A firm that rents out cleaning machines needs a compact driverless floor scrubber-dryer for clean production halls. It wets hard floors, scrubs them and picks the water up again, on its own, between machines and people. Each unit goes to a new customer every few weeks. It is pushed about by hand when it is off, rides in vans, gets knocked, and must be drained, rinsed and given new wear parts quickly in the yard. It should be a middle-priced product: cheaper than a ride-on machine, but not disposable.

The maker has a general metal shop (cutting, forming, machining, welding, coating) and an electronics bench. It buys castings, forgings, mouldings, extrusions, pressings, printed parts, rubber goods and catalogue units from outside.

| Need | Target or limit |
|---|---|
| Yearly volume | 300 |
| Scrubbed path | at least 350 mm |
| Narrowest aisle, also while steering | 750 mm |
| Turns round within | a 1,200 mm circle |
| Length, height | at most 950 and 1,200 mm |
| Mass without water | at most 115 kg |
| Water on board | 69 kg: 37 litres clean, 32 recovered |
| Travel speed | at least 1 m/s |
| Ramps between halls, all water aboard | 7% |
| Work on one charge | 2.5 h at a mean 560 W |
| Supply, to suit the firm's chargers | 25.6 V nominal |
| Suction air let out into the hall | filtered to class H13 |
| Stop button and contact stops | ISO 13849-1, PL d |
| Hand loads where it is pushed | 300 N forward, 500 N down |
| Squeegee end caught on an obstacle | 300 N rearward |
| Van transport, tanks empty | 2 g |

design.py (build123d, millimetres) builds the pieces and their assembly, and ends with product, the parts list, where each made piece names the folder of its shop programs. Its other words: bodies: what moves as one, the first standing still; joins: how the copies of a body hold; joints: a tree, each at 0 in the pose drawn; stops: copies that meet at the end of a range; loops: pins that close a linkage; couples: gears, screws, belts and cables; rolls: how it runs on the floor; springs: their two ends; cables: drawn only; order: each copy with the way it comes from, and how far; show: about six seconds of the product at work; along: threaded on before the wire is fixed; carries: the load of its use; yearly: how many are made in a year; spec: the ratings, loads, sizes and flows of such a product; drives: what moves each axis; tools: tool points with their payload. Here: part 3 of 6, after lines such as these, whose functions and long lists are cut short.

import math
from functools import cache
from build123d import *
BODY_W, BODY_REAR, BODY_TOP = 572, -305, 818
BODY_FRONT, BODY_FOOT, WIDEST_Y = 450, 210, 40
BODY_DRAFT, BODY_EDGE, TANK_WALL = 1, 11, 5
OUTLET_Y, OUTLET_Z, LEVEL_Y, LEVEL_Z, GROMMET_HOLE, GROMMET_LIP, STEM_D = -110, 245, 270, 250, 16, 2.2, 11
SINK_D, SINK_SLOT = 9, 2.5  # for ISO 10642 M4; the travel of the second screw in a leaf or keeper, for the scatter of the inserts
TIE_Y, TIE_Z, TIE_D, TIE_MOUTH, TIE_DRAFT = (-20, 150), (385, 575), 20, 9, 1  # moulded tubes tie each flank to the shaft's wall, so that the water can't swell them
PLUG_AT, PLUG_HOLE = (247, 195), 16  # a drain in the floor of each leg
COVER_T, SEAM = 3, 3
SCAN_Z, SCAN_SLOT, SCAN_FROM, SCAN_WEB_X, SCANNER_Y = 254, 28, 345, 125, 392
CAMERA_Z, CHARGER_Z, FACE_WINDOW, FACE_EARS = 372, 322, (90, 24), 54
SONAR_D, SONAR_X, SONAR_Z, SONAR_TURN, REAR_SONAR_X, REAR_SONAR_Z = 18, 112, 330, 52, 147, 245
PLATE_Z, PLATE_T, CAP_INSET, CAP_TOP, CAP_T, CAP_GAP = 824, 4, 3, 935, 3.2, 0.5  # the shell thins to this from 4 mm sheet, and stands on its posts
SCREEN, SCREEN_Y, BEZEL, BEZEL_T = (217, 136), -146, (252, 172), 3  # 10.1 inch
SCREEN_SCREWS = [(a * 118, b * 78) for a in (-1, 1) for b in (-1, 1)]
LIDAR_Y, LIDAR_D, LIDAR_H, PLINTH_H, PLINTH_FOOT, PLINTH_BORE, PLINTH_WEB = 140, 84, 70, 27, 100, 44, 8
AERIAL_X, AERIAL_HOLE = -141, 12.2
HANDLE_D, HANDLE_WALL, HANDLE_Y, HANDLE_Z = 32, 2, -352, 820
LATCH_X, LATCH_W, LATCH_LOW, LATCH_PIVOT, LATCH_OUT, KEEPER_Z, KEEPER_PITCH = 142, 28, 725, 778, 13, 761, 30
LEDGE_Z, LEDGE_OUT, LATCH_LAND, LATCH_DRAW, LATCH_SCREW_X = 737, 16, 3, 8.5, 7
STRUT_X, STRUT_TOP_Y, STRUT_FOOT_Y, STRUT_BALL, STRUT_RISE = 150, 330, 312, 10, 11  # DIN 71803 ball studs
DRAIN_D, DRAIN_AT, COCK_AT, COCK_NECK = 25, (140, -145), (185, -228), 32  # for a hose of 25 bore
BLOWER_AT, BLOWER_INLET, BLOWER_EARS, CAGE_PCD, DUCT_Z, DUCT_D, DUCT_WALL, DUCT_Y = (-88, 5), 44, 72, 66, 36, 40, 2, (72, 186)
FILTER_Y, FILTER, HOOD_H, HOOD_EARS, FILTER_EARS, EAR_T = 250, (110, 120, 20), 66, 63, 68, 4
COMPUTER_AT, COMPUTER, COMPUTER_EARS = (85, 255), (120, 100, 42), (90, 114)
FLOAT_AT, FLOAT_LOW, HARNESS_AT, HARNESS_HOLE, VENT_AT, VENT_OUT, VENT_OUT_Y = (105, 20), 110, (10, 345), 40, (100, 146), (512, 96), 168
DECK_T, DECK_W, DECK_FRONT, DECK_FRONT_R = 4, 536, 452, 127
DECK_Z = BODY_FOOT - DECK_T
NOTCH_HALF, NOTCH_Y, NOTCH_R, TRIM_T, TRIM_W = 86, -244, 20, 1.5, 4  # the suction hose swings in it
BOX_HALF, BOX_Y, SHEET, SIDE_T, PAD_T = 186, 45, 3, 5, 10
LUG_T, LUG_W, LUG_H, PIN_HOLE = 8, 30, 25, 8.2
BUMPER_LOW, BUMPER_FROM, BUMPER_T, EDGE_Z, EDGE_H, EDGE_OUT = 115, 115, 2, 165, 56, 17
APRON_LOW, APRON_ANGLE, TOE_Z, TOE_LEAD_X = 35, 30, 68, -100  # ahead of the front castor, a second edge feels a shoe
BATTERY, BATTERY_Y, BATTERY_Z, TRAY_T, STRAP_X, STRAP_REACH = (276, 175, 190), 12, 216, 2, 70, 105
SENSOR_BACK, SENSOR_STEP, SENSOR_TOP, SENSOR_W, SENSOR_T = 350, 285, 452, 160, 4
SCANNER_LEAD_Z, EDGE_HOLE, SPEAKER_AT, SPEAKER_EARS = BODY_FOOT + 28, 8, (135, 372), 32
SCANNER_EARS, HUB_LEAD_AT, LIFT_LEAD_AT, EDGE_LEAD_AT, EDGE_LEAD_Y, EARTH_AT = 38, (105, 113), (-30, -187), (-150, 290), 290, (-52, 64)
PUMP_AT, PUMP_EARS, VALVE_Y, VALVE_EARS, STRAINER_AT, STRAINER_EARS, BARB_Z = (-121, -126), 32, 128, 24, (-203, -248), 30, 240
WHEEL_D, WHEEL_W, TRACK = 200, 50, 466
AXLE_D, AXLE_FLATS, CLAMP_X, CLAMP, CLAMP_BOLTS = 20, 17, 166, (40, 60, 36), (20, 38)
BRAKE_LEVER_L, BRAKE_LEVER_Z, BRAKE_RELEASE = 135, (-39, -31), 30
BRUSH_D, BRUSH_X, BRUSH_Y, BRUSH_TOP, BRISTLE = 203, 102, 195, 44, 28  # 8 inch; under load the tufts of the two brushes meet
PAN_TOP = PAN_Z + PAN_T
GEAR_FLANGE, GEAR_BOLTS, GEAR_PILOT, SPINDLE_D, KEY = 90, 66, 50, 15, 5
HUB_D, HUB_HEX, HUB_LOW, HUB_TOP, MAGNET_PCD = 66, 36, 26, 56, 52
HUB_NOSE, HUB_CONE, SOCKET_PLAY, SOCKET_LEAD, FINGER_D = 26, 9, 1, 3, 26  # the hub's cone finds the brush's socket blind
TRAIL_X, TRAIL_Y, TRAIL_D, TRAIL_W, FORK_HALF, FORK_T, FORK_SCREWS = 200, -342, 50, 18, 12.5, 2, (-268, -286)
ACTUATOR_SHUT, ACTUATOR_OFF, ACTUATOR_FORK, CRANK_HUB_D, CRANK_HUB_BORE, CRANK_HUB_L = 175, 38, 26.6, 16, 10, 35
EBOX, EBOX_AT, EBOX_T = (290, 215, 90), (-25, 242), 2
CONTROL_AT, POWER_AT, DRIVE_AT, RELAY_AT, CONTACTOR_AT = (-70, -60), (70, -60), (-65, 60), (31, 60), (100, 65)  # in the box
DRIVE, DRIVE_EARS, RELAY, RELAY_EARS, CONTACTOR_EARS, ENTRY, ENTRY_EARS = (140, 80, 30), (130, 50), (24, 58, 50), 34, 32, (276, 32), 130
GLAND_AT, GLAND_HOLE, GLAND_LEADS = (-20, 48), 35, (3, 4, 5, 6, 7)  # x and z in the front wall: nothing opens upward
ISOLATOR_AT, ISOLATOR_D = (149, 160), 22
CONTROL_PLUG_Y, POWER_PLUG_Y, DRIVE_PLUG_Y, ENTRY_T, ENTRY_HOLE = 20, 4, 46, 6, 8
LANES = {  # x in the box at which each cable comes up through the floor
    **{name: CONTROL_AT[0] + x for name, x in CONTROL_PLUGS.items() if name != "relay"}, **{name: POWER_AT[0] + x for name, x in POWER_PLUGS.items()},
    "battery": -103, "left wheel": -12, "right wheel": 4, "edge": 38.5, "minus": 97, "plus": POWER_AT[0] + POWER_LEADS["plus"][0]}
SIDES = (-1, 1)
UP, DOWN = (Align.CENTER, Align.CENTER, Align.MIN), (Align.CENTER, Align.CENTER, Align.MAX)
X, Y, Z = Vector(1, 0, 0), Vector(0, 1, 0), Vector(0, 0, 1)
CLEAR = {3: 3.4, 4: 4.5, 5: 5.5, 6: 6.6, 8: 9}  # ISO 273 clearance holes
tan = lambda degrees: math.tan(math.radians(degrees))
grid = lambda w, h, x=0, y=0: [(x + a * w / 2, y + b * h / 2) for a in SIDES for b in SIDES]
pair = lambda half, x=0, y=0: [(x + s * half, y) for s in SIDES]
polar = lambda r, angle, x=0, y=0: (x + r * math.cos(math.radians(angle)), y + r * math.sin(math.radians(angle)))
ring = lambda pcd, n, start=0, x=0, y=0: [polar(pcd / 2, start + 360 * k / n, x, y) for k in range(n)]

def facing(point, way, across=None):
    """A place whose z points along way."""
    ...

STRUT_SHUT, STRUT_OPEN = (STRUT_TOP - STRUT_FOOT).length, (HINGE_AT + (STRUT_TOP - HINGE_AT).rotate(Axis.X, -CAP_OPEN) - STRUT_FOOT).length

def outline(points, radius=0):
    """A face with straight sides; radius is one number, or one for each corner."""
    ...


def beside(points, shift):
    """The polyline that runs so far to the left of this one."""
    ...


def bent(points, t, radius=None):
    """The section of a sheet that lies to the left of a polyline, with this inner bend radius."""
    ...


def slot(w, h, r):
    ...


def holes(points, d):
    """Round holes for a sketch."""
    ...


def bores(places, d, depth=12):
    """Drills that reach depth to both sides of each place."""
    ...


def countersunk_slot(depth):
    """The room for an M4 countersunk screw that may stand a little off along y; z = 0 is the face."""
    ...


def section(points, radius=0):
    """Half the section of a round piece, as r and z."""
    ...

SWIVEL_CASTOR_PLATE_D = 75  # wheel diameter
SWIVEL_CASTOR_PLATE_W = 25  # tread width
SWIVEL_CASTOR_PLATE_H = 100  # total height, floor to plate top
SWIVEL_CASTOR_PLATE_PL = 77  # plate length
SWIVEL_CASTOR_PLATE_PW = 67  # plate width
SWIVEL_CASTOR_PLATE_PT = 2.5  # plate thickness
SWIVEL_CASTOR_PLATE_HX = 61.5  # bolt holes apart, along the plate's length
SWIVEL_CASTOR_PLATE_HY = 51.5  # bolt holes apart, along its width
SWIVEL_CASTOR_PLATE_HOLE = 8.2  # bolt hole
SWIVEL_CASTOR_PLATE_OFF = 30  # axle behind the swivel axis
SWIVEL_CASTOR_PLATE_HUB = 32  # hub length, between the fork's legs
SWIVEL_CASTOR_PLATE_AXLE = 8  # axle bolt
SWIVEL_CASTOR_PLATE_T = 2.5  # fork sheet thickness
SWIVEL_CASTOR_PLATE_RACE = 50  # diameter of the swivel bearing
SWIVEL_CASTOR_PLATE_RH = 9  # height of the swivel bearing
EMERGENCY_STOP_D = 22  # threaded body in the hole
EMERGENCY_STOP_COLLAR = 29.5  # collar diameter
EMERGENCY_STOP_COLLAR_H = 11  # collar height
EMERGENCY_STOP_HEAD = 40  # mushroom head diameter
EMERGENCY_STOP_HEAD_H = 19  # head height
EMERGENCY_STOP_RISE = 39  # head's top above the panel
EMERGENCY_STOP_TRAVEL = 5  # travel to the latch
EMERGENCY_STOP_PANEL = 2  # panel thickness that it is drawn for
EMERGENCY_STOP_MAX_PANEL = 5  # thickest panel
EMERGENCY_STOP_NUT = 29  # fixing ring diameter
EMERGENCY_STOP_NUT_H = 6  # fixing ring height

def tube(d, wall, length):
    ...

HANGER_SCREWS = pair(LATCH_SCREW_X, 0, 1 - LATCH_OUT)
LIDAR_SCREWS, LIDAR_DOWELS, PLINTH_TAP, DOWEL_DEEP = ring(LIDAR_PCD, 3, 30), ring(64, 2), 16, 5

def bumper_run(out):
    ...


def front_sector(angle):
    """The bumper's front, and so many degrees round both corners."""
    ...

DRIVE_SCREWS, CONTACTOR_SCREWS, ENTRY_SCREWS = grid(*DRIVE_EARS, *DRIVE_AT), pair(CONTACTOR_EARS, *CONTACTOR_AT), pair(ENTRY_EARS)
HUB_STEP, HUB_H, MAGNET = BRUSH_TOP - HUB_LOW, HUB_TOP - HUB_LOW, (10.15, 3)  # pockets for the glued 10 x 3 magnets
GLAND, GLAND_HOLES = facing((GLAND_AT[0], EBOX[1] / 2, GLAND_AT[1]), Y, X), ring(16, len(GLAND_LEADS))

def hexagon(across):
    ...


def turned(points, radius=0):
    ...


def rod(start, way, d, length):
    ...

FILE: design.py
def make_magnet():
    return turned([(0, 0), (5, 0), (5, MAGNET[1]), (0, MAGNET[1])])


def make_grommet(hole, bore, panel):
    r, out, lip = hole / 2, hole / 2 + min(3.5, 0.08 * hole), GROMMET_LIP
    return turned([(bore / 2, lip), (out, lip), (out, 0), (r, 0), (r, -panel), (out, -panel), (out, -panel - lip), (bore / 2, -panel - lip)], [1, 1, 0, 0, 0, 0, 1, 1])


def make_gland():
    """It opens into two halves to take leads with their plugs on; drawn shut."""
    with BuildPart() as gland:
        add(make_grommet(GLAND_HOLE, 20, EBOX_T))
        add(rod((0, 0, GROMMET_LIP), -Z, 24, EBOX_T + 2 * GROMMET_LIP))
        add([bore for point, d in zip(GLAND_HOLES, GLAND_LEADS) for bore in bores([Pos(*point)], d + 0.1)], mode=Mode.SUBTRACT)
    return gland.part


BUFFER_D, BUFFER_TAP = 15, 4.5


def make_buffer_stud():
    return turned([(0, -10), (1.6, -10), (2, -9.6), (2, 0), (BUFFER_D / 2, 0), (BUFFER_D / 2, 1.5), (0, 1.5)])


def make_buffer_rubber():
    top = BUFFER_D - BUFFER_TAP - 0.5
    return turned([(0, 1.5), (BUFFER_D / 2, 1.5), (BUFFER_D / 2, top), (0, top)])


def make_buffer_nut():
    floor = BUFFER_D - BUFFER_TAP
    return turned([(2, BUFFER_D), (BUFFER_D / 2, BUFFER_D), (BUFFER_D / 2, floor - 0.5), (0, floor - 0.5), (0, floor), (2, floor)])


def make_tube_plug():
    r = HANDLE_D / 2 - HANDLE_WALL + 0.04
    ribs = [point for z in (-1, -2.8, -4.6) for point in ((r - 1.2, z), (r, z), (r, z - 0.6), (r - 1.2, z - 1.2))]  # drawn as the tube bends them back
    return turned([(0, 4), (HANDLE_D / 2, 4), (HANDLE_D / 2, 0), (r - 1.2, 0), *ribs, (r - 3, -5.8), (r - 3, 0), (0, 0)], [0, 3] + [0] * 17)


# ---- Hub motor: z = 0 in the tyre's middle, the axle's flats face y

AXLE_END, RIM_R, SLOTS, POLES, HUB_BEARINGS = CLAMP_X - CLAMP[0] / 2 - TRACK / 2, 85, 27, 30, (-25, 9)


def make_hub_axle():
    r = AXLE_D / 2
    with BuildPart() as axle:  # the lead leaves through its bore
        revolve(section([(4.5, AXLE_END), (r - 0.6, AXLE_END), (r, AXLE_END + 0.6), (r, 21), (0, 21), (0, -10), (4.5, -10)]), Axis.Z)
        with Locations(*[(0, s * (AXLE_FLATS / 2 + r), AXLE_END) for s in SIDES]):
            Box(AXLE_D, AXLE_D, CLAMP[0] + 4, align=UP, mode=Mode.SUBTRACT)
    return axle.part


def stator_slots():
    return [Rot(0, 0, 360 * k / SLOTS) * outline([(52, -3), (71, -4.6), (71, 4.6), (52, 3)]) for k in range(SLOTS)]


def make_hub_stator():
    with BuildPart() as stator:
        revolve(section([(AXLE_D / 2, -8), (18, -8), (18, -2), (44, -2), (44, -11), (73.5, -11), (73.5, 11), (44, 11), (44, 2), (18, 2), (18, 8), (AXLE_D / 2, 8)]), Axis.Z)
        for gap in stator_slots():
            extrude(gap, amount=11, both=True, mode=Mode.SUBTRACT)
    return stator.part


def make_hub_winding():
    with BuildPart() as winding:
        for s in SIDES:
            revolve(section([(50, s * 11), (72, s * 11), (72, s * 17), (50, s * 17)], [0, 0, 4, 4]), Axis.Z)
        for gap in stator_slots():
            extrude(gap, amount=11, both=True)
    return winding.part


def make_hub_encoder():
    return turned([(AXLE_D / 2, -9.6), (36, -9.6), (36, -8), (AXLE_D / 2, -8)])


def make_hub_brake():
    return turned([(AXLE_D / 2, -41), (42, -41), (42, -28.3), (AXLE_D / 2, -28.3)], [0, 2, 0, 0])


def make_brake_lever():
    """Its cam lifts the brake's armature, and stays over centre until it is pushed back; a switch in the brake bars the drive meanwhile."""
    low, high = BRAKE_LEVER_Z
    with BuildPart() as lever:
        with BuildSketch(Plane.XY.offset(low)):
            Circle(47)
            SlotCenterPoint((BRAKE_LEVER_L / 2, 0), (BRAKE_LEVER_L, 0), 16)
            Circle(42.1, mode=Mode.SUBTRACT)
        extrude(amount=high - low)
        add(Pos(BRAKE_LEVER_L, 0) * turned([(0, high), (4, high), (4, high + 8), (8, high + 8), (8, 2), (0, 2)], [0, 0, 0, 2, 4, 0]))
    return lever.part


def make_hub_brake_disc():
    return turned([(24, -28), (40, -28), (40, -25), (24, -25)])


def make_bearing_ring(inner):  # 6004-2RS
    return tube(27, 3.5, 12) if inner else tube(42, 7.45, 12)


def make_hub_rotor():
    return turned([(79, -20), (RIM_R, -20), (RIM_R, 23), (34, 23), (30, 25), (0, 25), (0, 22), (17, 22), (17, 21), (21, 21), (21, 9), (26, 9), (28, 19.5), (79, 19.5)])


def make_hub_magnets():
    with BuildPart() as magnets:
        revolve(section([(74.3, -11), (79, -11), (79, 11), (74.3, 11)]), Axis.Z)
        with PolarLocations(74, POLES):
            Box(6, 1.5, 22, mode=Mode.SUBTRACT)
    return magnets.part


def make_hub_cover():
    return turned([(21, -25), (RIM_R, -25), (RIM_R, -20), (28, -20), (26, -13), (21, -13)])


def make_tyre():
    r, half = WHEEL_D / 2, WHEEL_W / 2
    with BuildPart() as tyre:
        revolve(section([(RIM_R, -half), (r, -half), (r, half), (RIM_R, half)], [0, 7, 7, 0]), Axis.Z)
        for z in (-9, 9):
            revolve(section([(r - 3, z - 1.5), (r, z - 1.5), (r, z + 1.5), (r - 3, z + 1.5)]), Axis.Z, mode=Mode.SUBTRACT)
    return tyre.part


def make_trailing_wheel():
    r, half, hub = TRAIL_D / 2, TRAIL_W / 2, FORK_HALF - 0.3
    return turned([(4.1, -hub), (8, -hub), (9, -5), (17, -5), (19, -half), (r, -half), (r, half), (19, half), (17, 5), (9, 5), (8, hub), (4.1, hub)], [0, 0, 0, 0, 0, 3, 3, 0, 0, 0, 0, 0])


# ---- Brush drive: z = 0 on the brush plate

GEAR_H, SPINDLE_END = 150, HUB_LOW + 0.5 - PAN_TOP


def make_gear_motor():
    with BuildPart() as motor:
        extrude(slot(GEAR_FLANGE, GEAR_FLANGE, 8), amount=10)
        revolve(section([(0, -3), (GEAR_PILOT / 2 - 0.5, -3), (GEAR_PILOT / 2, -2.5), (GEAR_PILOT / 2, 10), (42, 10), (42, 58), (37, 62), (37, 70), (40, 70), (40, 130), (37, 130), (37, GEAR_H - 12), (33, GEAR_H - 8), (8, GEAR_H - 8), (8, GEAR_H), (0, GEAR_H)]), Axis.Z)
        with Locations((0, 0, 100)):
            with PolarLocations(40, 20):  # cooling ribs
                Box(6, 5, 60, mode=Mode.SUBTRACT)
        add(bores([Pos(*p) for p in grid(GEAR_BOLTS, GEAR_BOLTS)], 6, 10) + bores([Pos()], 20.1, 30), mode=Mode.SUBTRACT)
    return motor.part


def make_spindle():
    r, shoulder = SPINDLE_D / 2 - 0.01, HUB_TOP - PAN_TOP
    with BuildPart() as spindle:
        revolve(section([(3, SPINDLE_END), (r - 0.6, SPINDLE_END), (r, SPINDLE_END + 0.6), (r, shoulder), (10, shoulder), (10, 29.9), (0, 29.9), (0, SPINDLE_END + 16), (3, SPINDLE_END + 16)]), Axis.Z)
        with BuildSketch(Plane.YZ.offset(r - 2)):  # DIN 6885 key
            with Locations((0, shoulder - 12)):
                SlotOverall(18, KEY - 0.04, rotation=90)
        extrude(amount=4)
    return spindle.part


BRUSH_LOW, GUTTER_R, SOCKET_R = BRISTLE, 70, (HUB_HEX + SOCKET_PLAY) / 2
FINGER_NOTCHES = [Pos(*p) for p in pair(BRUSH_D / 2 - 4)]  # two fingers pull the brush off, straight


def make_brush_disc():
    r, top = BRUSH_D / 2 - 4, BRUSH_TOP
    with BuildPart() as disc:  # the gutter takes the water, and lets it fall between the tufts
        revolve(section([(0, BRUSH_LOW), (r, BRUSH_LOW), (r, top), (GUTTER_R + 9, top), (GUTTER_R + 6, top - 6), (GUTTER_R - 6, top - 6), (GUTTER_R - 9, top), (32, top), (32, top - 2), (0, top - 2)]), Axis.Z)
        extrude(hexagon(2 * SOCKET_R), amount=top, mode=Mode.SUBTRACT)
        revolve(section([(0, top - 2), (0, top - 3 - SOCKET_LEAD), (SOCKET_R - 1, top - 3 - SOCKET_LEAD), (SOCKET_R + SOCKET_LEAD, top - 2)]), Axis.Z, mode=Mode.SUBTRACT)
        add(bores([Pos(*p, BRUSH_LOW) for p in ring(2 * GUTTER_R, 8)], 7) + bores(FINGER_NOTCHES, FINGER_D, top), mode=Mode.SUBTRACT)
    return disc.part


def make_brush_ring():
    with BuildPart() as plate:  # the hub's magnets hold on it
        with BuildSketch(Plane.XY.offset(BRUSH_TOP - 2)):
            Circle(32)
            Circle(SOCKET_R + SOCKET_LEAD, mode=Mode.SUBTRACT)
        extrude(amount=2)
    return plate.part


def make_bristles():
    r = BRUSH_D / 2
    with BuildPart() as bristles:  # two rings of tufts, each drawn as one
        revolve(section([(GUTTER_R + 6, BRISTLE), (r - 7, BRISTLE), (r, 0), (GUTTER_R + 7, 0)]), Axis.Z)
        revolve(section([(44, BRISTLE), (GUTTER_R - 6, BRISTLE), (GUTTER_R - 2, 0), (42, 0)]), Axis.Z)
        with PolarLocations(GUTTER_R, 18, 10):
            Box(2 * r - 2 * GUTTER_R + 4, 3, BRISTLE - 2, align=UP, mode=Mode.SUBTRACT)
        with Locations((0, 0, BRISTLE)):
            with PolarLocations(GUTTER_R, 4, 22.5):
                Box(16, 8, 2, align=DOWN)
        add(bores(FINGER_NOTCHES, FINGER_D, BRISTLE), mode=Mode.SUBTRACT)
    return bristles.part


# ---- Actuators, gas spring and latches: the first two stand on their foot pin, which lies along y

def clevis(z, way):
    """The gap of a fork, with its floor at z; it opens along way."""
    return Pos(0, 0, z + way * 15) * Solid.make_box(40, LUG_T + 0.4, 30).moved(Pos(-20, -LUG_T / 2 - 0.2, -15))


def make_actuator_case(turn):
    motor = polar(ACTUATOR_OFF, turn)
    with BuildPart() as case:
        with BuildSketch(Plane.XZ):
            SlotCenterPoint((0, 10), (0, 0), 18)
        extrude(amount=ACTUATOR_FORK / 2, both=True)
        add(clevis(16, -1), mode=Mode.SUBTRACT)
        with BuildSketch(Plane.XY.offset(16)):  # gear housing
            SlotCenterPoint((motor[0] / 2, motor[1] / 2), motor, 40)
        extrude(amount=29)
        add([rod((0, 0, 45), Z, 33, ACTUATOR_SHUT - 80), rod((*motor, 45), Z, 36, 62), rod((*motor, 45), Z, 10, 68)])
        add([rod((0, 0, 20), Z, 20.2, ACTUATOR_SHUT), *bores([facing((0, 0, 0), Y)], PIN_HOLE - 0.1, 20)], mode=Mode.SUBTRACT)
    return case.part


def make_plain_rod():
    """Its pin is at z = 0."""
    with BuildPart() as piece:
        revolve(section([(0, 24 - ACTUATOR_SHUT), (10, 24 - ACTUATOR_SHUT), (10, 9), (9, 10), (0, 10)]), Axis.Z)
        add(bores([facing((0, 0, 0), Y)], PIN_HOLE - 0.1, 20), mode=Mode.SUBTRACT)
    return piece.part


def make_forked_rod():
    """Its pin is at z = 0."""
    with BuildPart() as piece:
        with BuildSketch(Plane.XZ):
            add(outline([(-10, -32), (10, -32), (10, 10), (-10, 10)], [2, 2, 9, 9]))
        extrude(amount=ACTUATOR_FORK / 2, both=True)
        add(rod((0, 0, -30), -Z, 20, ACTUATOR_SHUT - 54))
        add([clevis(-26, 1), clevis(0, 1), *bores([facing((0, 0, 0), Y)], PIN_HOLE - 0.1, 20)], mode=Mode.SUBTRACT)
    return piece.part


STRUT_END, STRUT_TUBE, STRUT_GUIDE, STUD_L = 20, 242, 24, 12.5  # from a ball's middle to its socket's end; lengths of tube, rod guide and stud's thread


def ball_socket():
    """Snaps onto a ball that stands at the origin, on a stud from -y."""
    with BuildPart() as socket:
        add(facing((0, -3, 0), Y) * turned([(0, 0), (8, 0), (8, 10), (0, 10)], [0, 0, 1.5, 0]))
        add(rod((0, 0, 6), Z, 10, STRUT_END - 6))
        Sphere(STRUT_BALL / 2 + 0.1, mode=Mode.SUBTRACT)
    return socket.part


def make_ball_stud():
    with BuildPart() as stud:
        extrude(hexagon(8), amount=4)
        add([rod((0, 0, 0), Z, 5.4, STRUT_RISE), rod((0, 0, 0), -Z, 6, STUD_L)])
        with Locations((0, 0, STRUT_RISE)):
            Sphere(STRUT_BALL / 2)
    return stud.part


def make_gas_spring_tube():
    end = STRUT_END + STRUT_TUBE
    with BuildPart() as piece:
        add(ball_socket())
        revolve(section([(0, STRUT_END), (9, STRUT_END), (9, end), (4.1, end), (4.1, end - STRUT_GUIDE), (7.5, end - STRUT_GUIDE), (7.5, STRUT_END + 6), (0, STRUT_END + 6)], [0, 3, 2, 0, 0, 0, 0, 0]), Axis.Z)
    return piece.part


def make_gas_spring_rod():
    piston = STRUT_OPEN - STRUT_END - STRUT_TUBE + STRUT_GUIDE  # it meets the guide when the cap is open
    with BuildPart() as piece:
        revolve(section([(0, -3), (7, -3), (7, STRUT_END), (4, STRUT_END), (4, piston), (7.4, piston), (7.4, piston + 10), (0, piston + 10)]), Axis.Z)
        Sphere(STRUT_BALL / 2 + 0.1, mode=Mode.SUBTRACT)  # an axial socket, which snaps on from above
    return piece.part


def make_latch_hanger():
    """In the latch's place: y = 0 is the body's outline."""
    with BuildPart() as hanger:
        extrude(Pos(0, 1 - LATCH_OUT, LATCH_PIVOT + 9) * slot(LATCH_W, 12, 3), amount=PLATE_Z - LATCH_PIVOT - 9)
        with BuildSketch(Plane.YZ):
            SlotCenterPoint((-LATCH_OUT, LATCH_PIVOT + 5), (-LATCH_OUT, LATCH_PIVOT), 10)
        extrude(amount=LATCH_W / 2 - 4, both=True)
        add(bores([facing((0, -LATCH_OUT, LATCH_PIVOT), X)], 4, LATCH_W / 2))
        add(bores([Pos(*p, PLATE_Z) for p in HANGER_SCREWS], 4, 12), mode=Mode.SUBTRACT)
    return hanger.part


def make_latch_lever():
    """Its toe's ramp draws the cap down; the land behind it lies outside the pin, so that the load keeps it shut."""
    out, back, skin, cheek = -LATCH_OUT - 7, -2, -LEDGE_OUT - 0.5, LATCH_W / 2 - 3.7
    room = [(skin, LEDGE_Z), (LATCH_LAND - LEDGE_OUT, LEDGE_Z), (back, LEDGE_Z - LATCH_DRAW), (0, LEDGE_Z - LATCH_DRAW), (0, LATCH_PIVOT + 8), (out - 1, LATCH_PIVOT + 8), (out - 1, LATCH_PIVOT - 7), (skin, LATCH_PIVOT - 7)]
    with BuildPart() as lever:
        extrude(Plane.YZ * outline([(out, LATCH_LOW), (back, LATCH_LOW), (back, LEDGE_Z), (out + 14, LATCH_PIVOT - 8), (out + 14, LATCH_PIVOT + 7), (out, LATCH_PIVOT + 7)], [4, 1, 0, 0, 6.9, 6.9]), amount=LATCH_W / 2, both=True)
        extrude(Plane.YZ * outline(room), amount=cheek, both=True, mode=Mode.SUBTRACT)
        add(bores([facing((0, -LATCH_OUT, LATCH_PIVOT), X)], 4.1, LATCH_W), mode=Mode.SUBTRACT)
    return lever.part


KEEPER_T = 3


def make_latch_keeper():
    """On the body's wall, y up; the lever's toe hooks under its ledge."""
    low, reach = LEDGE_Z - KEEPER_Z + 0.32, LEDGE_OUT + (BODY_TOP - LEDGE_Z) * tan(BODY_DRAFT)
    with BuildPart() as keeper:
        extrude(Plane.YZ * outline([(low, 0), (KEEPER_PITCH / 2 + 7, 0), (KEEPER_PITCH / 2 + 7, KEEPER_T), (low + 3, KEEPER_T), (low + 3, reach), (low, reach)], [0, 0, 1, 0, 1, 0.5]), amount=9, both=True)
        near, far = [Pos(0, s * KEEPER_PITCH / 2, KEEPER_T) for s in SIDES]
        with Locations(near):
            CounterSinkHole(CLEAR[4] / 2, SINK_D / 2, counter_sink_angle=90)
        add(far * countersunk_slot(KEEPER_T), mode=Mode.SUBTRACT)
    return keeper.part


ROPE_EYE = (4, 26)  # its thickness; from its pin to the end of its shank


def make_rope_eye():
    with BuildPart() as eye:
        with BuildSketch():
            SlotCenterPoint((0, -2), (0, 0), 15)
            Circle(4.5, mode=Mode.SUBTRACT)
        extrude(amount=ROPE_EYE[0] / 2, both=True)
        add(rod((0, -9, 0), -Y, 5.5, ROPE_EYE[1] - 9))
    return eye.part


def make_rope_terminal():
    with BuildPart() as terminal:
        extrude(hexagon(8), amount=5)
        add([rod((0, 0, 5), Z, 5.5, 15), rod((0, 0, 0), -Z, 5, 6)])
    return terminal.part


# ---- Water and air

BARB_D, BARB_L, WATER_BORE, BARB_H = 7, 14, 4.5, BARB_Z - BODY_FOOT  # for a hose of 6 bore


def foot(ears, width, t=3, hole=CLEAR[4]):
    """A flange on z = 0 with a screw hole at each end."""
    with BuildPart() as flange:
        with BuildSketch():
            RectangleRounded(2 * ears + 12, width, 5)
            add(holes(pair(ears), hole), mode=Mode.SUBTRACT)
        extrude(amount=t)
    return flange.part


def barbs(ports):
    """Hose tails that end at these points, each pointing its own way."""
    return [rod(tip, -Vector(way), BARB_D, BARB_L + 4) for tip, way in ports]


def passages(ports, length):
    return [rod(tip, -Vector(way), WATER_BORE, length) for tip, way in ports]


ELBOW_PORT = ((22, 0, 19), X)
STEM_BARB = -TANK_WALL - GROMMET_LIP
STEM = [(10, 6), (10, GROMMET_LIP), (STEM_D / 2, GROMMET_LIP), (STEM_D / 2, STEM_BARB), (STEM_D / 2 + 0.6, STEM_BARB), (STEM_D / 2 - 1, STEM_BARB - 4)]  # it swells a tank grommet, and its barb hooks behind it


def make_outlet_elbow():
    with BuildPart() as elbow:
        revolve(section([(0, 26), (6.5, 26), (6.5, 6), *STEM, (0, STEM[-1][1])]), Axis.Z)
        add(barbs([ELBOW_PORT]))
        add([rod((0, 0, -12), Z, 6.5, 34), *passages([ELBOW_PORT], 22)], mode=Mode.SUBTRACT)
    return elbow.part


STRAINER_PORTS = [((0, 36, OUTLET_Z - BODY_FOOT), Y), ((36, 0, 75), X), ((36, 0, BARB_H - 12), X)]  # from the left leg, from the right, to the pump


def make_strainer():
    with BuildPart() as strainer:
        add(foot(STRAINER_EARS, 20).rotate(Axis.Z, -40))
        revolve(section([(0, 0), (20, 0), (20, 60), (22, 60), (22, 86), (7, 90), (7, 96), (0, 96)]), Axis.Z)
        with Locations((0, 0, 96)):  # the tap's wing
            Box(34, 7, 10, align=UP)
        add(barbs(STRAINER_PORTS))
        add([rod((0, 0, 8), Z, 34, 74), *passages(STRAINER_PORTS, 24)], mode=Mode.SUBTRACT)
    return strainer.part


PUMP_PORTS, PUMP_LEAD = [((0, -48, BARB_H - 12), -Y), ((0, -20, BARB_H + 34), Z)], (0, 30, BARB_H + 23)


def make_pump():
    with BuildPart() as pump:
        add(foot(PUMP_EARS, 20))
        extrude(Plane.XZ.offset(34) * Pos(0, BARB_H - 4) * slot(42, 48, 8), amount=-34)  # valve head
        add([rod((0, 0, BARB_H), Y, 36, 42), rod(PUMP_LEAD, -Z, 10, 10), *barbs(PUMP_PORTS)])
        add([rod((0, -26, BARB_H - 2), Y, 28, 12), *passages(PUMP_PORTS, 28)], mode=Mode.SUBTRACT)
    return pump.part


VALVE_PORTS, VALVE_LEAD = [((-30, 8, BARB_H), -X), *[((s * 9, 26, BARB_H), Y) for s in SIDES]], (0, 0, 82)


def make_valve():
    with BuildPart() as valve:
        add(foot(VALVE_EARS, 22))
        extrude(slot(32, 24, 4), amount=42)
        add([rod((0, 0, 42), Z, 24, 34), rod((0, 0, 42), Z, 9, 40), *barbs(VALVE_PORTS)])  # coil
        add([rod((-12, 0, BARB_H), X, 9, 24), *passages(VALVE_PORTS, 26)], mode=Mode.SUBTRACT)
    return valve.part


NOZZLE_H = 5 + BARB_L


def make_nozzle():
    with BuildPart() as nozzle:
        extrude(hexagon(13), amount=5)
        add([rod((0, 0, 0), -Z, 10, 7), rod((0, 0, 0), Z, BARB_D, NOZZLE_H)])
        Hole(1.5)
    return nozzle.part


COCK_TAIL, COCK_STEM_Z, COCK_PULL = 38, -DECK_T - 28, 45


def make_drain_cock():
    """The end of the drain hose, parked in a rubber holder in the deck, whose top is z = 0; pulled down and out, it reaches a bucket or a gully."""
    r, neck = DRAIN_D / 2, COCK_NECK / 2
    with BuildPart() as cock:
        revolve(section([(10, COCK_TAIL), (r, COCK_TAIL), (r, 12), (neck, 6), (neck, -DECK_T - GROMMET_LIP), (21, -DECK_T - GROMMET_LIP), (21, -50), (13, -54), (13, -60), (10, -60)]), Axis.Z)
        add(rod((0, -15, COCK_STEM_Z), -Y, 18, 11))
        add(rod((0, -12, COCK_STEM_Z), -Y, 8.1, 20), mode=Mode.SUBTRACT)
    return cock.part


def make_drain_lever():
    with BuildPart() as lever:
        extrude(Plane.XZ.offset(26.1) * Pos(0, COCK_STEM_Z) * slot(50, 12, 5), amount=12)
        add(rod((0, -12.1, COCK_STEM_Z), -Y, 8, 16))
    return lever.part


BLOWER_TOP, DUCT_SPIGOT = 88, DUCT_D - 2 * DUCT_WALL + 0.6


def make_blower():
    """z = 0 is the cap plate's top; the inlet presses its gasket."""
    ear, mouth = BUFFER_D, DUCT_Y[0] - BLOWER_AT[1]
    with BuildPart() as blower:
        revolve(section([(0, 7), (BLOWER_INLET / 2 + 9, 7), (BLOWER_INLET / 2 + 9, ear), (60, ear), (60, 58), (38, 60), (38, BLOWER_TOP), (0, BLOWER_TOP)], [0, 0, 0, 0, 8, 0, 5, 0]), Axis.Z)
        with BuildSketch(Plane.XY.offset(ear)):
            with PolarLocations(BLOWER_EARS - 8, 3, 30):
                SlotCenterToCenter(16, 16)
            add(holes(ring(2 * BLOWER_EARS, 3, 30), CLEAR[4]), mode=Mode.SUBTRACT)
        extrude(amount=2)
        add([rod((0, 0, DUCT_Z), Y, DUCT_D, mouth), rod((0, 0, DUCT_Z), Y, DUCT_SPIGOT, mouth + 15)])
        add([rod((0, 0, 7), Z, BLOWER_INLET, 20), rod((0, 0, 20), Z, 110, 32), rod((0, 0, DUCT_Z), Y, DUCT_D - 9, mouth + 15)], mode=Mode.SUBTRACT)
        with Locations((0, 0, BLOWER_TOP)):
            with PolarLocations(26, 10):  # the motor's own cooling air
                Box(14, 4, 6, mode=Mode.SUBTRACT)
    return blower.part


def make_duct():
    return tube(DUCT_D, DUCT_WALL, DUCT_Y[1] - DUCT_Y[0])


def make_duct_clip():
    with BuildPart() as clip:
        with BuildSketch():
            Circle(DUCT_D / 2 + 1)
            with PolarLocations(DUCT_D / 2 + 4, 2, -20, 80):  # ears for the pliers
                Rectangle(8, 1.2)
            Circle(DUCT_D / 2 - 0.1, mode=Mode.SUBTRACT)
        extrude(amount=5, both=True)
    return clip.part

def make_exhaust_hood():
    w, l, _ = FILTER
    mouth = FILTER_Y - DUCT_Y[1]
    with BuildPart() as hood:
        add(foot(HOOD_EARS, 20, EAR_T, CLEAR[3]))
        extrude(slot(w, l, 8), amount=HOOD_H)
        fillet(hood.faces().sort_by(Axis.Z)[-1].edges(), 4)
        add([rod((0, 0, DUCT_Z), -Y, DUCT_D, mouth), rod((0, 0, DUCT_Z), -Y, DUCT_SPIGOT, mouth + 15)])
        extrude(slot(w - 8, l - 8, 5), amount=HOOD_H - 4, mode=Mode.SUBTRACT)
        add(rod((0, 0, DUCT_Z), -Y, DUCT_D - 9, mouth + 15), mode=Mode.SUBTRACT)
    return hood.part


def make_filter():
    """Hangs under the cap plate, where it is changed with the cap open."""
    w, l, h = FILTER
    with BuildPart() as frame:
        add(foot(FILTER_EARS, 20, EAR_T, CLEAR[3]).rotate(Axis.Z, 90))
        extrude(slot(w, l, 8), amount=h)
        extrude(slot(w - 8, l - 8, 5), amount=h, mode=Mode.SUBTRACT)
    return frame.part


def make_filter_pleats():
    w, l, _ = FILTER
    with BuildPart() as pleats:
        with BuildSketch(Plane.XY.offset(2)):
            RectangleRounded(w - 8, l - 8, 5)
            with GridLocations(0, 7, 1, 14):
                Rectangle(w - 18, 3, mode=Mode.SUBTRACT)
        extrude(amount=16)
    return pleats.part


CAGE_H, BALL_D, CAGE_SKIRT = 84, 48, (48, 60)  # the skirt's radius and depth


def make_float_cage():
    """Hangs from the cap plate at z = 0; air comes in under its skirt, and rising water lifts the ball against the inlet. The mesh sock is not drawn."""
    r, (skirt, deep) = BALL_D / 2 + 1, CAGE_SKIRT
    with BuildPart() as cage:
        revolve(section([(BLOWER_INLET / 2 - 2, 0), (skirt, 0), (skirt, -deep), (skirt - 2, -deep), (skirt - 2, -EAR_T), (r + 2, -EAR_T), (r + 2, -CAGE_H), (8, -CAGE_H), (8, 2 - CAGE_H), (r, 2 - CAGE_H), (r, -EAR_T), (BLOWER_INLET / 2 - 2, -EAR_T)]), Axis.Z)
        with Locations((0, 0, -CAGE_H / 2)):
            with PolarLocations(r, 8):
                Box(10, 11, CAGE_H - 20, mode=Mode.SUBTRACT)
        add(bores([Pos(*p) for p in ring(CAGE_PCD, 3, 90)], CLEAR[3], EAR_T), mode=Mode.SUBTRACT)
    return cage.part


def make_float_ball():
    with BuildPart() as ball:
        with Locations((0, 0, 2 - CAGE_H + math.sqrt((BALL_D / 2) ** 2 - 8**2))):
            Sphere(BALL_D / 2, -85, 85, align=None)
    return ball.part


def make_float_switch():
    return turned([(0, 14), (5, 14), (5, 0), (9, 0), (9, -4), (4, -4), (4, 24 - FLOAT_LOW), (12, 24 - FLOAT_LOW), (12, -FLOAT_LOW), (4, -FLOAT_LOW), (4, -FLOAT_LOW - 8), (0, -FLOAT_LOW - 8)], [0] * 7 + [3, 3, 0, 0, 0])


def make_level_sensor():
    return turned([(0, 13), (5, 13), (5, 6), *STEM, (0.5, -15), (0, -15)])


def make_drain_plug():
    """Pulled by its knob from under the deck, it empties a leg of the clean tank."""
    r = PLUG_HOLE / 2
    return turned([(0, 18), (6, 18), (6, 13), (3.5, 13), (3.5, 2), (r + 3, 2), (r + 3, 0), (r + 0.4, 0), (r + 0.4, -TANK_WALL), (r + 1, -TANK_WALL), (r - 1, -TANK_WALL - 4), (0, -TANK_WALL - 4)], [0, 2, 1, 1, 1, 1] + [0] * 6)


def make_tie_cap():
    """Shuts the bore of a tie on the body's flank."""
    r, head, long = TIE_D / 2 + 0.03, TIE_D / 2 + TIE_MOUTH + 1, 20
    tip = r - long * tan(TIE_DRAFT)
    return turned([(0, 1.5), (head, 1.5), (head, 0), (r, 0), (tip, -long), (tip - 1.5, -long), (tip - 1.5, 0), (0, 0)], [0, 1.2, 0, 0, 0.8, 0, 0, 0])


# ---- Supply and electronics

TERMINALS, POST_TOP = {"plus": (112, 55), "minus": (30, 55)}, 6


def make_battery():
    with BuildPart() as battery:
        Box(*BATTERY, align=UP)
        fillet(battery.edges().filter_by(Axis.Z), 8)
        fillet(battery.faces().sort_by(Axis.Z)[-1].edges(), 4)
        for point in TERMINALS.values():
            add(rod((*point, BATTERY[2]), Z, 22, POST_TOP))
            add(bores([Pos(*point, BATTERY[2] + POST_TOP)], 8, 14), mode=Mode.SUBTRACT)
    return battery.part


def make_terminal_fuse():
    with BuildPart() as fuse:
        extrude(slot(22, 22, 3), amount=12)
        Hole(5.2)
    return fuse.part


def make_fuse_bush():
    """Keeps the bolt off the lug, so that the current has no way past the fuse."""
    return turned([(4.1, -13), (5, -13), (5, 0), (9, 0), (9, 2), (4.1, 2)])


LUG_REACH = 30


def make_cable_lug(hole):
    with BuildPart() as piece:
        with BuildSketch():
            SlotCenterPoint((0, 5), (0, 0), hole + 7)
            Circle(hole / 2, mode=Mode.SUBTRACT)
        extrude(amount=2)
        add(rod((0, 14, 4.5), Y, 9, LUG_REACH - 14))
    return piece.part


def make_terminal_boot():
    """Covers a battery terminal with its bolt and lug."""
    half, high = 10.9, 23
    with BuildPart() as boot:
        extrude(outline([(-half - 2, -half - 2), (half + 2, -half - 2), (half + 2, LUG_REACH), (-half - 2, LUG_REACH)], [3, 3, 0, 0]), amount=high + 2)
        extrude(outline([(-half, -half), (half, -half), (half, LUG_REACH), (-half, LUG_REACH)]), amount=high, mode=Mode.SUBTRACT)
    return boot.part


def make_isolator():
    """z = 0 is the bridge's top."""
    with BuildPart() as body:
        extrude(Pos(0, 0, -SHEET) * slot(44, 44, 6), amount=-34)
        add([rod((0, 0, -SHEET), Z, ISOLATOR_D, 15), *[rod((0, s * 11, -SHEET - 34), -Z, 10, 8) for s in SIDES]])
        add(rod((0, 0, -20), Z, 10.1, 40), mode=Mode.SUBTRACT)
    return body.part


def make_isolator_key():
    with BuildPart() as key:
        add([rod((0, 0, -19.9), Z, 10, 34), rod((0, 0, 12.1), Z, 20, 8)])
        extrude(Pos(0, 0, 18) * slot(10, 44, 4), amount=16)
    return key.part


CONTACTOR, CONTACTOR_STUDS = (48, 44, 52), [(s * 12, -30, 40) for s in SIDES]


def make_contactor():
    with BuildPart() as contactor:
        add(foot(CONTACTOR_EARS, 20))
        extrude(slot(*CONTACTOR[:2], 6), amount=CONTACTOR[2])
        add([rod(tip, Y, 10, 10) for tip in CONTACTOR_STUDS])
    return contactor.part


def sockets(places, w=12, h=8):
    """Keyed sockets, sunk in a face."""
    return [place * Solid.extrude(outline([(-w / 2, -h / 2), (w / 2, -h / 2), (w / 2, h / 4), (w / 4, h / 2), (-w / 2, h / 2)]).face(), -Z * 4) for place in places]


DRIVE_SOCKETS = {"left wheel": LANES["left wheel"] - 14, "right wheel": LANES["right wheel"] - 10, "supply": -48, "torque off": -66, "CAN": -84, "battery": LANES["battery"]}  # x in the box


def make_wheel_drive():
    w, l, h = DRIVE
    with BuildPart() as drive:
        with BuildSketch():
            RectangleRounded(w, l, 3)
            add(holes(grid(*DRIVE_EARS), CLEAR[4]), mode=Mode.SUBTRACT)
        extrude(amount=3)
        extrude(slot(w - 20, l, 3), amount=h)
        extrude(Pos(0, DRIVE_PLUG_Y - DRIVE_AT[1], h - 14) * slot(w, 14, 2), amount=14)
        with Locations((0, 18, h)):
            with GridLocations(8, 0, 13, 1):  # cooling ribs
                Box(4, 36, 12, mode=Mode.SUBTRACT)
        add(sockets([Pos(x - DRIVE_AT[0], DRIVE_PLUG_Y - DRIVE_AT[1], h) for x in DRIVE_SOCKETS.values()]), mode=Mode.SUBTRACT)
    return drive.part


RELAY_SOCKETS = dict(zip(("status", "torque off", "stop", "edge", "coil", "mirror"), [(-6, -20), (-6, 0), (-6, 20), (6, -20), (6, 0), (6, 20)]))


def make_safety_relay():
    with BuildPart() as relay:
        add(foot(RELAY_EARS, 20).rotate(Axis.Z, 90))
        extrude(slot(*RELAY[:2], 2), amount=RELAY[2])
        add(sockets([Pos(*point, RELAY[2]) * Rot(0, 0, 90) for point in RELAY_SOCKETS.values()]), mode=Mode.SUBTRACT)
    return relay.part


def make_entry_strip():
    with BuildPart() as strip:
        with BuildSketch():
            RectangleRounded(*ENTRY, 5)
            add(holes(ENTRY_SCREWS, CLEAR[4]) + holes([(x, 0) for x in LANES.values()], ENTRY_HOLE), mode=Mode.SUBTRACT)
            with Locations(*[(x, ENTRY[1] / 4) for x in LANES.values()]):  # a lead comes up through the floor with its plug on, and is pressed into its slit
                Rectangle(0.4, ENTRY[1] / 2, mode=Mode.SUBTRACT)
        extrude(amount=ENTRY_T)
    return strip.part


COMPUTER_SOCKETS = {  # places on the computer
    **{name: facing((-COMPUTER[0] / 2, y, 20), -X, Y) for name, y in (("supply", 36), ("scanner", 16), ("lower camera", -4), ("upper camera", -24))},
    **{name: facing((x, -COMPUTER[1] / 2, 20), -Y, X) for name, x in (("aerial", -48), ("lidar", -26), ("screen", -4), ("speaker", 18))}}


def make_computer():
    w, l, h = COMPUTER
    with BuildPart() as computer:
        with BuildSketch():
            RectangleRounded(COMPUTER_EARS[0] + 14, COMPUTER_EARS[1] + 12, 4)
            add(holes(grid(*COMPUTER_EARS), CLEAR[3]), mode=Mode.SUBTRACT)
        extrude(amount=EAR_T)
        extrude(slot(w, l, 4), amount=h)
        with Locations((0, 0, h)):
            with GridLocations(8, 0, 13, 1):  # cooling ribs
                Box(4, l, 20, mode=Mode.SUBTRACT)
        add(sockets(COMPUTER_SOCKETS.values()), mode=Mode.SUBTRACT)
    return computer.part


def make_speaker():
    with BuildPart() as speaker:
        add(foot(SPEAKER_EARS, 14))
        revolve(section([(0, 0), (25, 0), (25, 5), (15, 14), (15, 22), (0, 22)]), Axis.Z)
        revolve(section([(0, 0), (21, 0), (8, 8), (0, 8)]), Axis.Z, mode=Mode.SUBTRACT)
    return speaker.part


def make_scanner():
    scan = SCAN_Z - BODY_FOOT
    with BuildPart() as scanner:
        add(foot(SCANNER_EARS, 20))
        extrude(slot(60, 60, 8), amount=scan - 12)
        revolve(section([(0, 0), (27, 0), (27, scan - 12), (23, scan + 12), (26, scan + 12), (26, scan + 18), (0, scan + 18)]), Axis.Z)
    return scanner.part


FACE_DEEP = 24


def face_unit():
    """A housing that looks through the front panel; z = 0 is the sensor bracket's back."""
    with BuildPart() as unit:
        extrude(Pos(0, 0, SENSOR_T + COVER_T) * slot(*FACE_WINDOW, 5.5), amount=-FACE_DEEP - SENSOR_T - COVER_T)
        add(foot(FACE_EARS, 12, 3, CLEAR[3]).moved(Pos(0, 0, -3)))
    return unit.part


def make_camera():
    with BuildPart() as camera:
        add(face_unit())
        add(bores([Pos(x, 0, SENSOR_T + COVER_T) for x in (-30, -10, 12, 30)], 10, 1.5), mode=Mode.SUBTRACT)
    return camera.part


def make_charge_pad():
    with BuildPart() as pad:
        extrude(slot(30, 16, 3), amount=2, both=True)
    return pad.part


CHARGE_PADS = [Pos(s * 22, 0, SENSOR_T + COVER_T) for s in SIDES]


def make_charge_block():
    with BuildPart() as block:
        add(face_unit())
        add([place * make_charge_pad() for place in CHARGE_PADS], mode=Mode.SUBTRACT)
    return block.part


SONAR_L = 20


def make_sonar():
    r = SONAR_D / 2
    return turned([(0, 1), (r - 2, 1), (r - 1.5, 1.6), (r + 1, 1.6), (r + 2, 0), (r, 0), (r, 1 - SONAR_L), (r - 1, -SONAR_L), (0, -SONAR_L)])


def make_safety_edge():
    with BuildPart() as edge:
        extrude(bent(bumper_run(BUMPER_T + EDGE_OUT), EDGE_OUT, DECK_FRONT_R + BUMPER_T), amount=EDGE_H / 2, both=True)
        rim = [e for e in edge.edges() if abs(e.center().Z) > EDGE_H / 2 - 1 and max(abs((e @ 0.5).X) - DECK_W / 2, (e @ 0.5).Y - DECK_FRONT, (e.radius if e.geom_type == GeomType.CIRCLE else 0) - DECK_FRONT_R) > EDGE_OUT]
        fillet(rim, 13)
    return edge.part


def make_toe_edge():
    with BuildPart() as edge:
        add(make_safety_edge())
        extrude(front_sector(APRON_ANGLE - 1), amount=EDGE_H, both=True, mode=Mode.INTERSECT)
    return edge.part


def make_earth_strap():
    with BuildPart() as strap:  # it trails on the floor
        extrude(Plane.YZ * bent([(9, DECK_Z), (-12, DECK_Z), (-12, 16), (-24, 1.3)], 2, 3), amount=9, both=True)
        add(bores([Pos(0, 0, DECK_Z)], CLEAR[4], 3), mode=Mode.SUBTRACT)
    return strap.part


def make_notch_trim():
    """Keeps the suction hose off the deck's edge; z = 0 is the middle of the plate."""
    run = [(-NOTCH_HALF, NOTCH_Y - NOTCH_R - 1), (-NOTCH_HALF, NOTCH_Y), (NOTCH_HALF, NOTCH_Y), (NOTCH_HALF, NOTCH_Y - NOTCH_R - 1)]
    with BuildPart() as trim:
        extrude(bent(beside(run, -TRIM_T), TRIM_T + TRIM_W, NOTCH_R - TRIM_T), amount=DECK_T / 2 + TRIM_T, both=True)
        extrude(bent(run, TRIM_W, NOTCH_R), amount=DECK_T / 2, both=True, mode=Mode.SUBTRACT)
    return trim.part


# ---- What stands on the cap

DISPLAY_Z, DISPLAY_T, GLASS_Z = -CAP_T - 2, 16, 1.5  # from the console's face


def make_display():
    with BuildPart() as display:
        extrude(Pos(0, 0, DISPLAY_Z) * slot(BEZEL[0] - 4, BEZEL[1] - 4, 8), amount=-DISPLAY_T)
        extrude(Pos(0, 0, DISPLAY_Z) * slot(*SCREEN, 3), amount=-DISPLAY_Z)
        add([rod((*p, DISPLAY_Z), Z, 6.5, -CAP_T - DISPLAY_Z) for p in SCREEN_SCREWS])  # they meet the shell, and set the gasket's squeeze
        add(bores([Pos(*p, -CAP_T) for p in SCREEN_SCREWS], 3, 8), mode=Mode.SUBTRACT)
    return display.part


def make_display_glass():
    with BuildPart() as glass:
        extrude(slot(*SCREEN, 3), amount=GLASS_Z)
    return glass.part


LIDAR_WINDOW = (22, 60)


def make_lidar_base():
    with BuildPart() as base:
        revolve(section([(0, 0), (LIDAR_D / 2, 0), (LIDAR_D / 2, LIDAR_WINDOW[0]), (0, LIDAR_WINDOW[0])]), Axis.Z)
        add(bores([Pos(*p) for p in LIDAR_SCREWS], 4, 10) + bores([Pos(*p) for p in LIDAR_DOWELS], 3.05, 6) + bores([Pos()], 10, 5), mode=Mode.SUBTRACT)
    return base.part


def make_lidar_window():
    return turned([(0, LIDAR_WINDOW[0]), (LIDAR_D / 2 - 1, LIDAR_WINDOW[0]), (LIDAR_D / 2 - 1, LIDAR_WINDOW[1]), (0, LIDAR_WINDOW[1])])


def make_lidar_top():
    return turned([(0, LIDAR_WINDOW[1]), (LIDAR_D / 2, LIDAR_WINDOW[1]), (LIDAR_D / 2, LIDAR_H), (0, LIDAR_H)], [0, 0, 4, 0])


AERIAL_FOOT, AERIAL_H, AERIAL_D = 40, 94, 22


def make_aerial_foot():
    return turned([(0, -12), (AERIAL_HOLE / 2 - 0.1, -12), (AERIAL_HOLE / 2 - 0.1, 0), (10, 0), (10, 4), (5, 7), (5, AERIAL_FOOT), (0, AERIAL_FOOT)])


def make_aerial():
    return turned([(0, AERIAL_FOOT), (AERIAL_D / 2, AERIAL_FOOT), (AERIAL_D / 2 - 1, AERIAL_H), (0, AERIAL_H)], [0, 2, 6, 0])
def make_swivel_castor_plate_plate():
    with BuildPart() as plate:
        with Locations((0, 0, -SWIVEL_CASTOR_PLATE_PT / 2)):
            Box(SWIVEL_CASTOR_PLATE_PL, SWIVEL_CASTOR_PLATE_PW, SWIVEL_CASTOR_PLATE_PT)
        fillet(plate.edges().filter_by(Axis.Z), 2.5 * SWIVEL_CASTOR_PLATE_PT)
        with GridLocations(SWIVEL_CASTOR_PLATE_HX, SWIVEL_CASTOR_PLATE_HY, 2, 2):
            Hole(SWIVEL_CASTOR_PLATE_HOLE / 2)
        with Locations((0, 0, -SWIVEL_CASTOR_PLATE_PT)):  # upper ball race
            Cone(0.36 * SWIVEL_CASTOR_PLATE_RACE, 0.46 * SWIVEL_CASTOR_PLATE_RACE, 0.45 * SWIVEL_CASTOR_PLATE_RH, rotation=(180, 0, 0), align=UP)
        floor = SWIVEL_CASTOR_PLATE_PT + SWIVEL_CASTOR_PLATE_RH + SWIVEL_CASTOR_PLATE_T
        with Locations((0, 0, -floor / 2 - 0.2)):  # king pin, riveted under the fork
            Cylinder(SWIVEL_CASTOR_PLATE_AXLE / 2 + 1, floor + 0.4 - SWIVEL_CASTOR_PLATE_PT)
        with Locations((0, 0, -floor - 0.2)):
            Cone(0.8 * SWIVEL_CASTOR_PLATE_AXLE + 1, 0.6 * SWIVEL_CASTOR_PLATE_AXLE, 0.3 * SWIVEL_CASTOR_PLATE_AXLE, rotation=(180, 0, 0), align=UP)
        Cylinder(0.8 * SWIVEL_CASTOR_PLATE_AXLE, SWIVEL_CASTOR_PLATE_PT, mode=Mode.SUBTRACT)  # the pin's head lies sunk in the plate
    return plate.part


def make_swivel_castor_plate_fork():
    top, axle = -SWIVEL_CASTOR_PLATE_PT - SWIVEL_CASTOR_PLATE_RH, SWIVEL_CASTOR_PLATE_D / 2 - SWIVEL_CASTOR_PLATE_H
    with BuildPart() as fork:
        with BuildSketch(Plane.YZ):  # bent sheet: a crown and two legs
            with Locations((0, top - SWIVEL_CASTOR_PLATE_H)):
                RectangleRounded(SWIVEL_CASTOR_PLATE_HUB + 2 * SWIVEL_CASTOR_PLATE_T, 2 * SWIVEL_CASTOR_PLATE_H, 2.5 * SWIVEL_CASTOR_PLATE_T)
                RectangleRounded(SWIVEL_CASTOR_PLATE_HUB, 2 * SWIVEL_CASTOR_PLATE_H - 2 * SWIVEL_CASTOR_PLATE_T, 1.5 * SWIVEL_CASTOR_PLATE_T, mode=Mode.SUBTRACT)
        extrude(amount=2 * SWIVEL_CASTOR_PLATE_D, both=True)
        with BuildSketch(Plane.XZ):  # outline from the side
            with Locations((-SWIVEL_CASTOR_PLATE_OFF, axle)):
                Circle(1.3 * SWIVEL_CASTOR_PLATE_AXLE)
            with Locations((0, top - SWIVEL_CASTOR_PLATE_RH / 2)):
                Rectangle(SWIVEL_CASTOR_PLATE_RACE, SWIVEL_CASTOR_PLATE_RH)
            make_hull()
        extrude(amount=SWIVEL_CASTOR_PLATE_D, both=True, mode=Mode.INTERSECT)
        with Locations((0, 0, top)):  # lower ball race
            Cone(SWIVEL_CASTOR_PLATE_RACE / 2, 0.46 * SWIVEL_CASTOR_PLATE_RACE, 0.5 * SWIVEL_CASTOR_PLATE_RH, align=UP)
        with Locations((0, 0, top)):
            Cylinder(SWIVEL_CASTOR_PLATE_AXLE / 2 + 1.1, 3 * SWIVEL_CASTOR_PLATE_RH, mode=Mode.SUBTRACT)
        with Locations(Location((-SWIVEL_CASTOR_PLATE_OFF, 0, axle), (90, 0, 0))):
            Cylinder(SWIVEL_CASTOR_PLATE_AXLE / 2, SWIVEL_CASTOR_PLATE_HUB + 2 * SWIVEL_CASTOR_PLATE_T + 1.6 * SWIVEL_CASTOR_PLATE_AXLE)
        for side in (-1, 1):  # bolt head and nut
            with BuildSketch(Plane((-SWIVEL_CASTOR_PLATE_OFF, side * (SWIVEL_CASTOR_PLATE_HUB / 2 + SWIVEL_CASTOR_PLATE_T), axle), (1, 0, 0), (0, side, 0))):
                RegularPolygon(0.8 * SWIVEL_CASTOR_PLATE_AXLE, 6, major_radius=False)
            extrude(amount=0.65 * SWIVEL_CASTOR_PLATE_AXLE)
    return fork.part


def make_swivel_castor_plate_wheel():
    with BuildPart() as wheel:
        with Locations(Location((-SWIVEL_CASTOR_PLATE_OFF, 0, SWIVEL_CASTOR_PLATE_D / 2 - SWIVEL_CASTOR_PLATE_H), (90, 0, 0))):
            Cylinder(SWIVEL_CASTOR_PLATE_D / 2, SWIVEL_CASTOR_PLATE_W)
        fillet(wheel.edges().filter_by(GeomType.CIRCLE), 0.16 * SWIVEL_CASTOR_PLATE_W)
        for side in (-1, 1):
            with Locations(Location((-SWIVEL_CASTOR_PLATE_OFF, side * SWIVEL_CASTOR_PLATE_W / 2, SWIVEL_CASTOR_PLATE_D / 2 - SWIVEL_CASTOR_PLATE_H), (90, 0, 0))):
                Cylinder(0.38 * SWIVEL_CASTOR_PLATE_D, 0.06 * SWIVEL_CASTOR_PLATE_W, mode=Mode.SUBTRACT)  # the rim lies in from the tread
                Cylinder(0.33 * SWIVEL_CASTOR_PLATE_D, 0.6 * SWIVEL_CASTOR_PLATE_W, mode=Mode.SUBTRACT)
        with Locations(Location((-SWIVEL_CASTOR_PLATE_OFF, 0, SWIVEL_CASTOR_PLATE_D / 2 - SWIVEL_CASTOR_PLATE_H), (90, 0, 0))):
            Cylinder(0.9 * SWIVEL_CASTOR_PLATE_AXLE + 2, SWIVEL_CASTOR_PLATE_HUB - 0.4)
            Cylinder(SWIVEL_CASTOR_PLATE_AXLE / 2 + 0.1, 2 * SWIVEL_CASTOR_PLATE_HUB, mode=Mode.SUBTRACT)
    return wheel.part


def make_emergency_stop_body():
    with BuildPart() as body:
        Cylinder(EMERGENCY_STOP_COLLAR / 2, EMERGENCY_STOP_COLLAR_H, align=UP)
        fillet(body.edges().group_by(Axis.Z)[-1], 1.2)
        Cylinder(EMERGENCY_STOP_D / 2, EMERGENCY_STOP_MAX_PANEL + EMERGENCY_STOP_NUT_H + 2, rotation=(180, 0, 0), align=UP)
        with Locations((0, 0, EMERGENCY_STOP_COLLAR_H)):
            Cylinder(0.41 * EMERGENCY_STOP_D + 0.15, 2 * EMERGENCY_STOP_TRAVEL + 2, mode=Mode.SUBTRACT)  # the head's stem slides here
    return body.part


def make_emergency_stop_head():
    with BuildPart() as head:
        with Locations((0, 0, EMERGENCY_STOP_RISE - EMERGENCY_STOP_HEAD_H / 2)):
            Cylinder(EMERGENCY_STOP_HEAD / 2, EMERGENCY_STOP_HEAD_H)
        fillet(head.edges().group_by(Axis.Z)[-1], 0.5 * EMERGENCY_STOP_HEAD_H)
        fillet(head.edges().group_by(Axis.Z)[0], 1.5)
        with Locations((0, 0, EMERGENCY_STOP_COLLAR_H - 0.8)):
            Cylinder(0.41 * EMERGENCY_STOP_D, EMERGENCY_STOP_RISE - EMERGENCY_STOP_COLLAR_H - 2, align=UP)
        with BuildSketch(Plane.XY.offset(EMERGENCY_STOP_RISE)):  # arrows that show the way to turn
            for a in (0, 120, 240):
                SlotArc(CenterArc((0, 0), 0.19 * EMERGENCY_STOP_HEAD, a, 60), 0.035 * EMERGENCY_STOP_HEAD)
                with Locations(Location((*polar(0.19 * EMERGENCY_STOP_HEAD, a), 0), (0, 0, a + 30))):
                    RegularPolygon(0.07 * EMERGENCY_STOP_HEAD, 3)
        extrude(amount=-0.7, mode=Mode.SUBTRACT)
    return head.part


def make_emergency_stop_nut():
    with BuildPart() as nut:
        with Locations((0, 0, -EMERGENCY_STOP_PANEL - EMERGENCY_STOP_NUT_H / 2)):
            Cylinder(EMERGENCY_STOP_NUT / 2, EMERGENCY_STOP_NUT_H)
            with PolarLocations(EMERGENCY_STOP_NUT / 2, 12):
                Cylinder(0.05 * EMERGENCY_STOP_NUT, EMERGENCY_STOP_NUT_H, mode=Mode.SUBTRACT)
            Cylinder(EMERGENCY_STOP_D / 2, EMERGENCY_STOP_NUT_H, mode=Mode.SUBTRACT)
    return nut.part
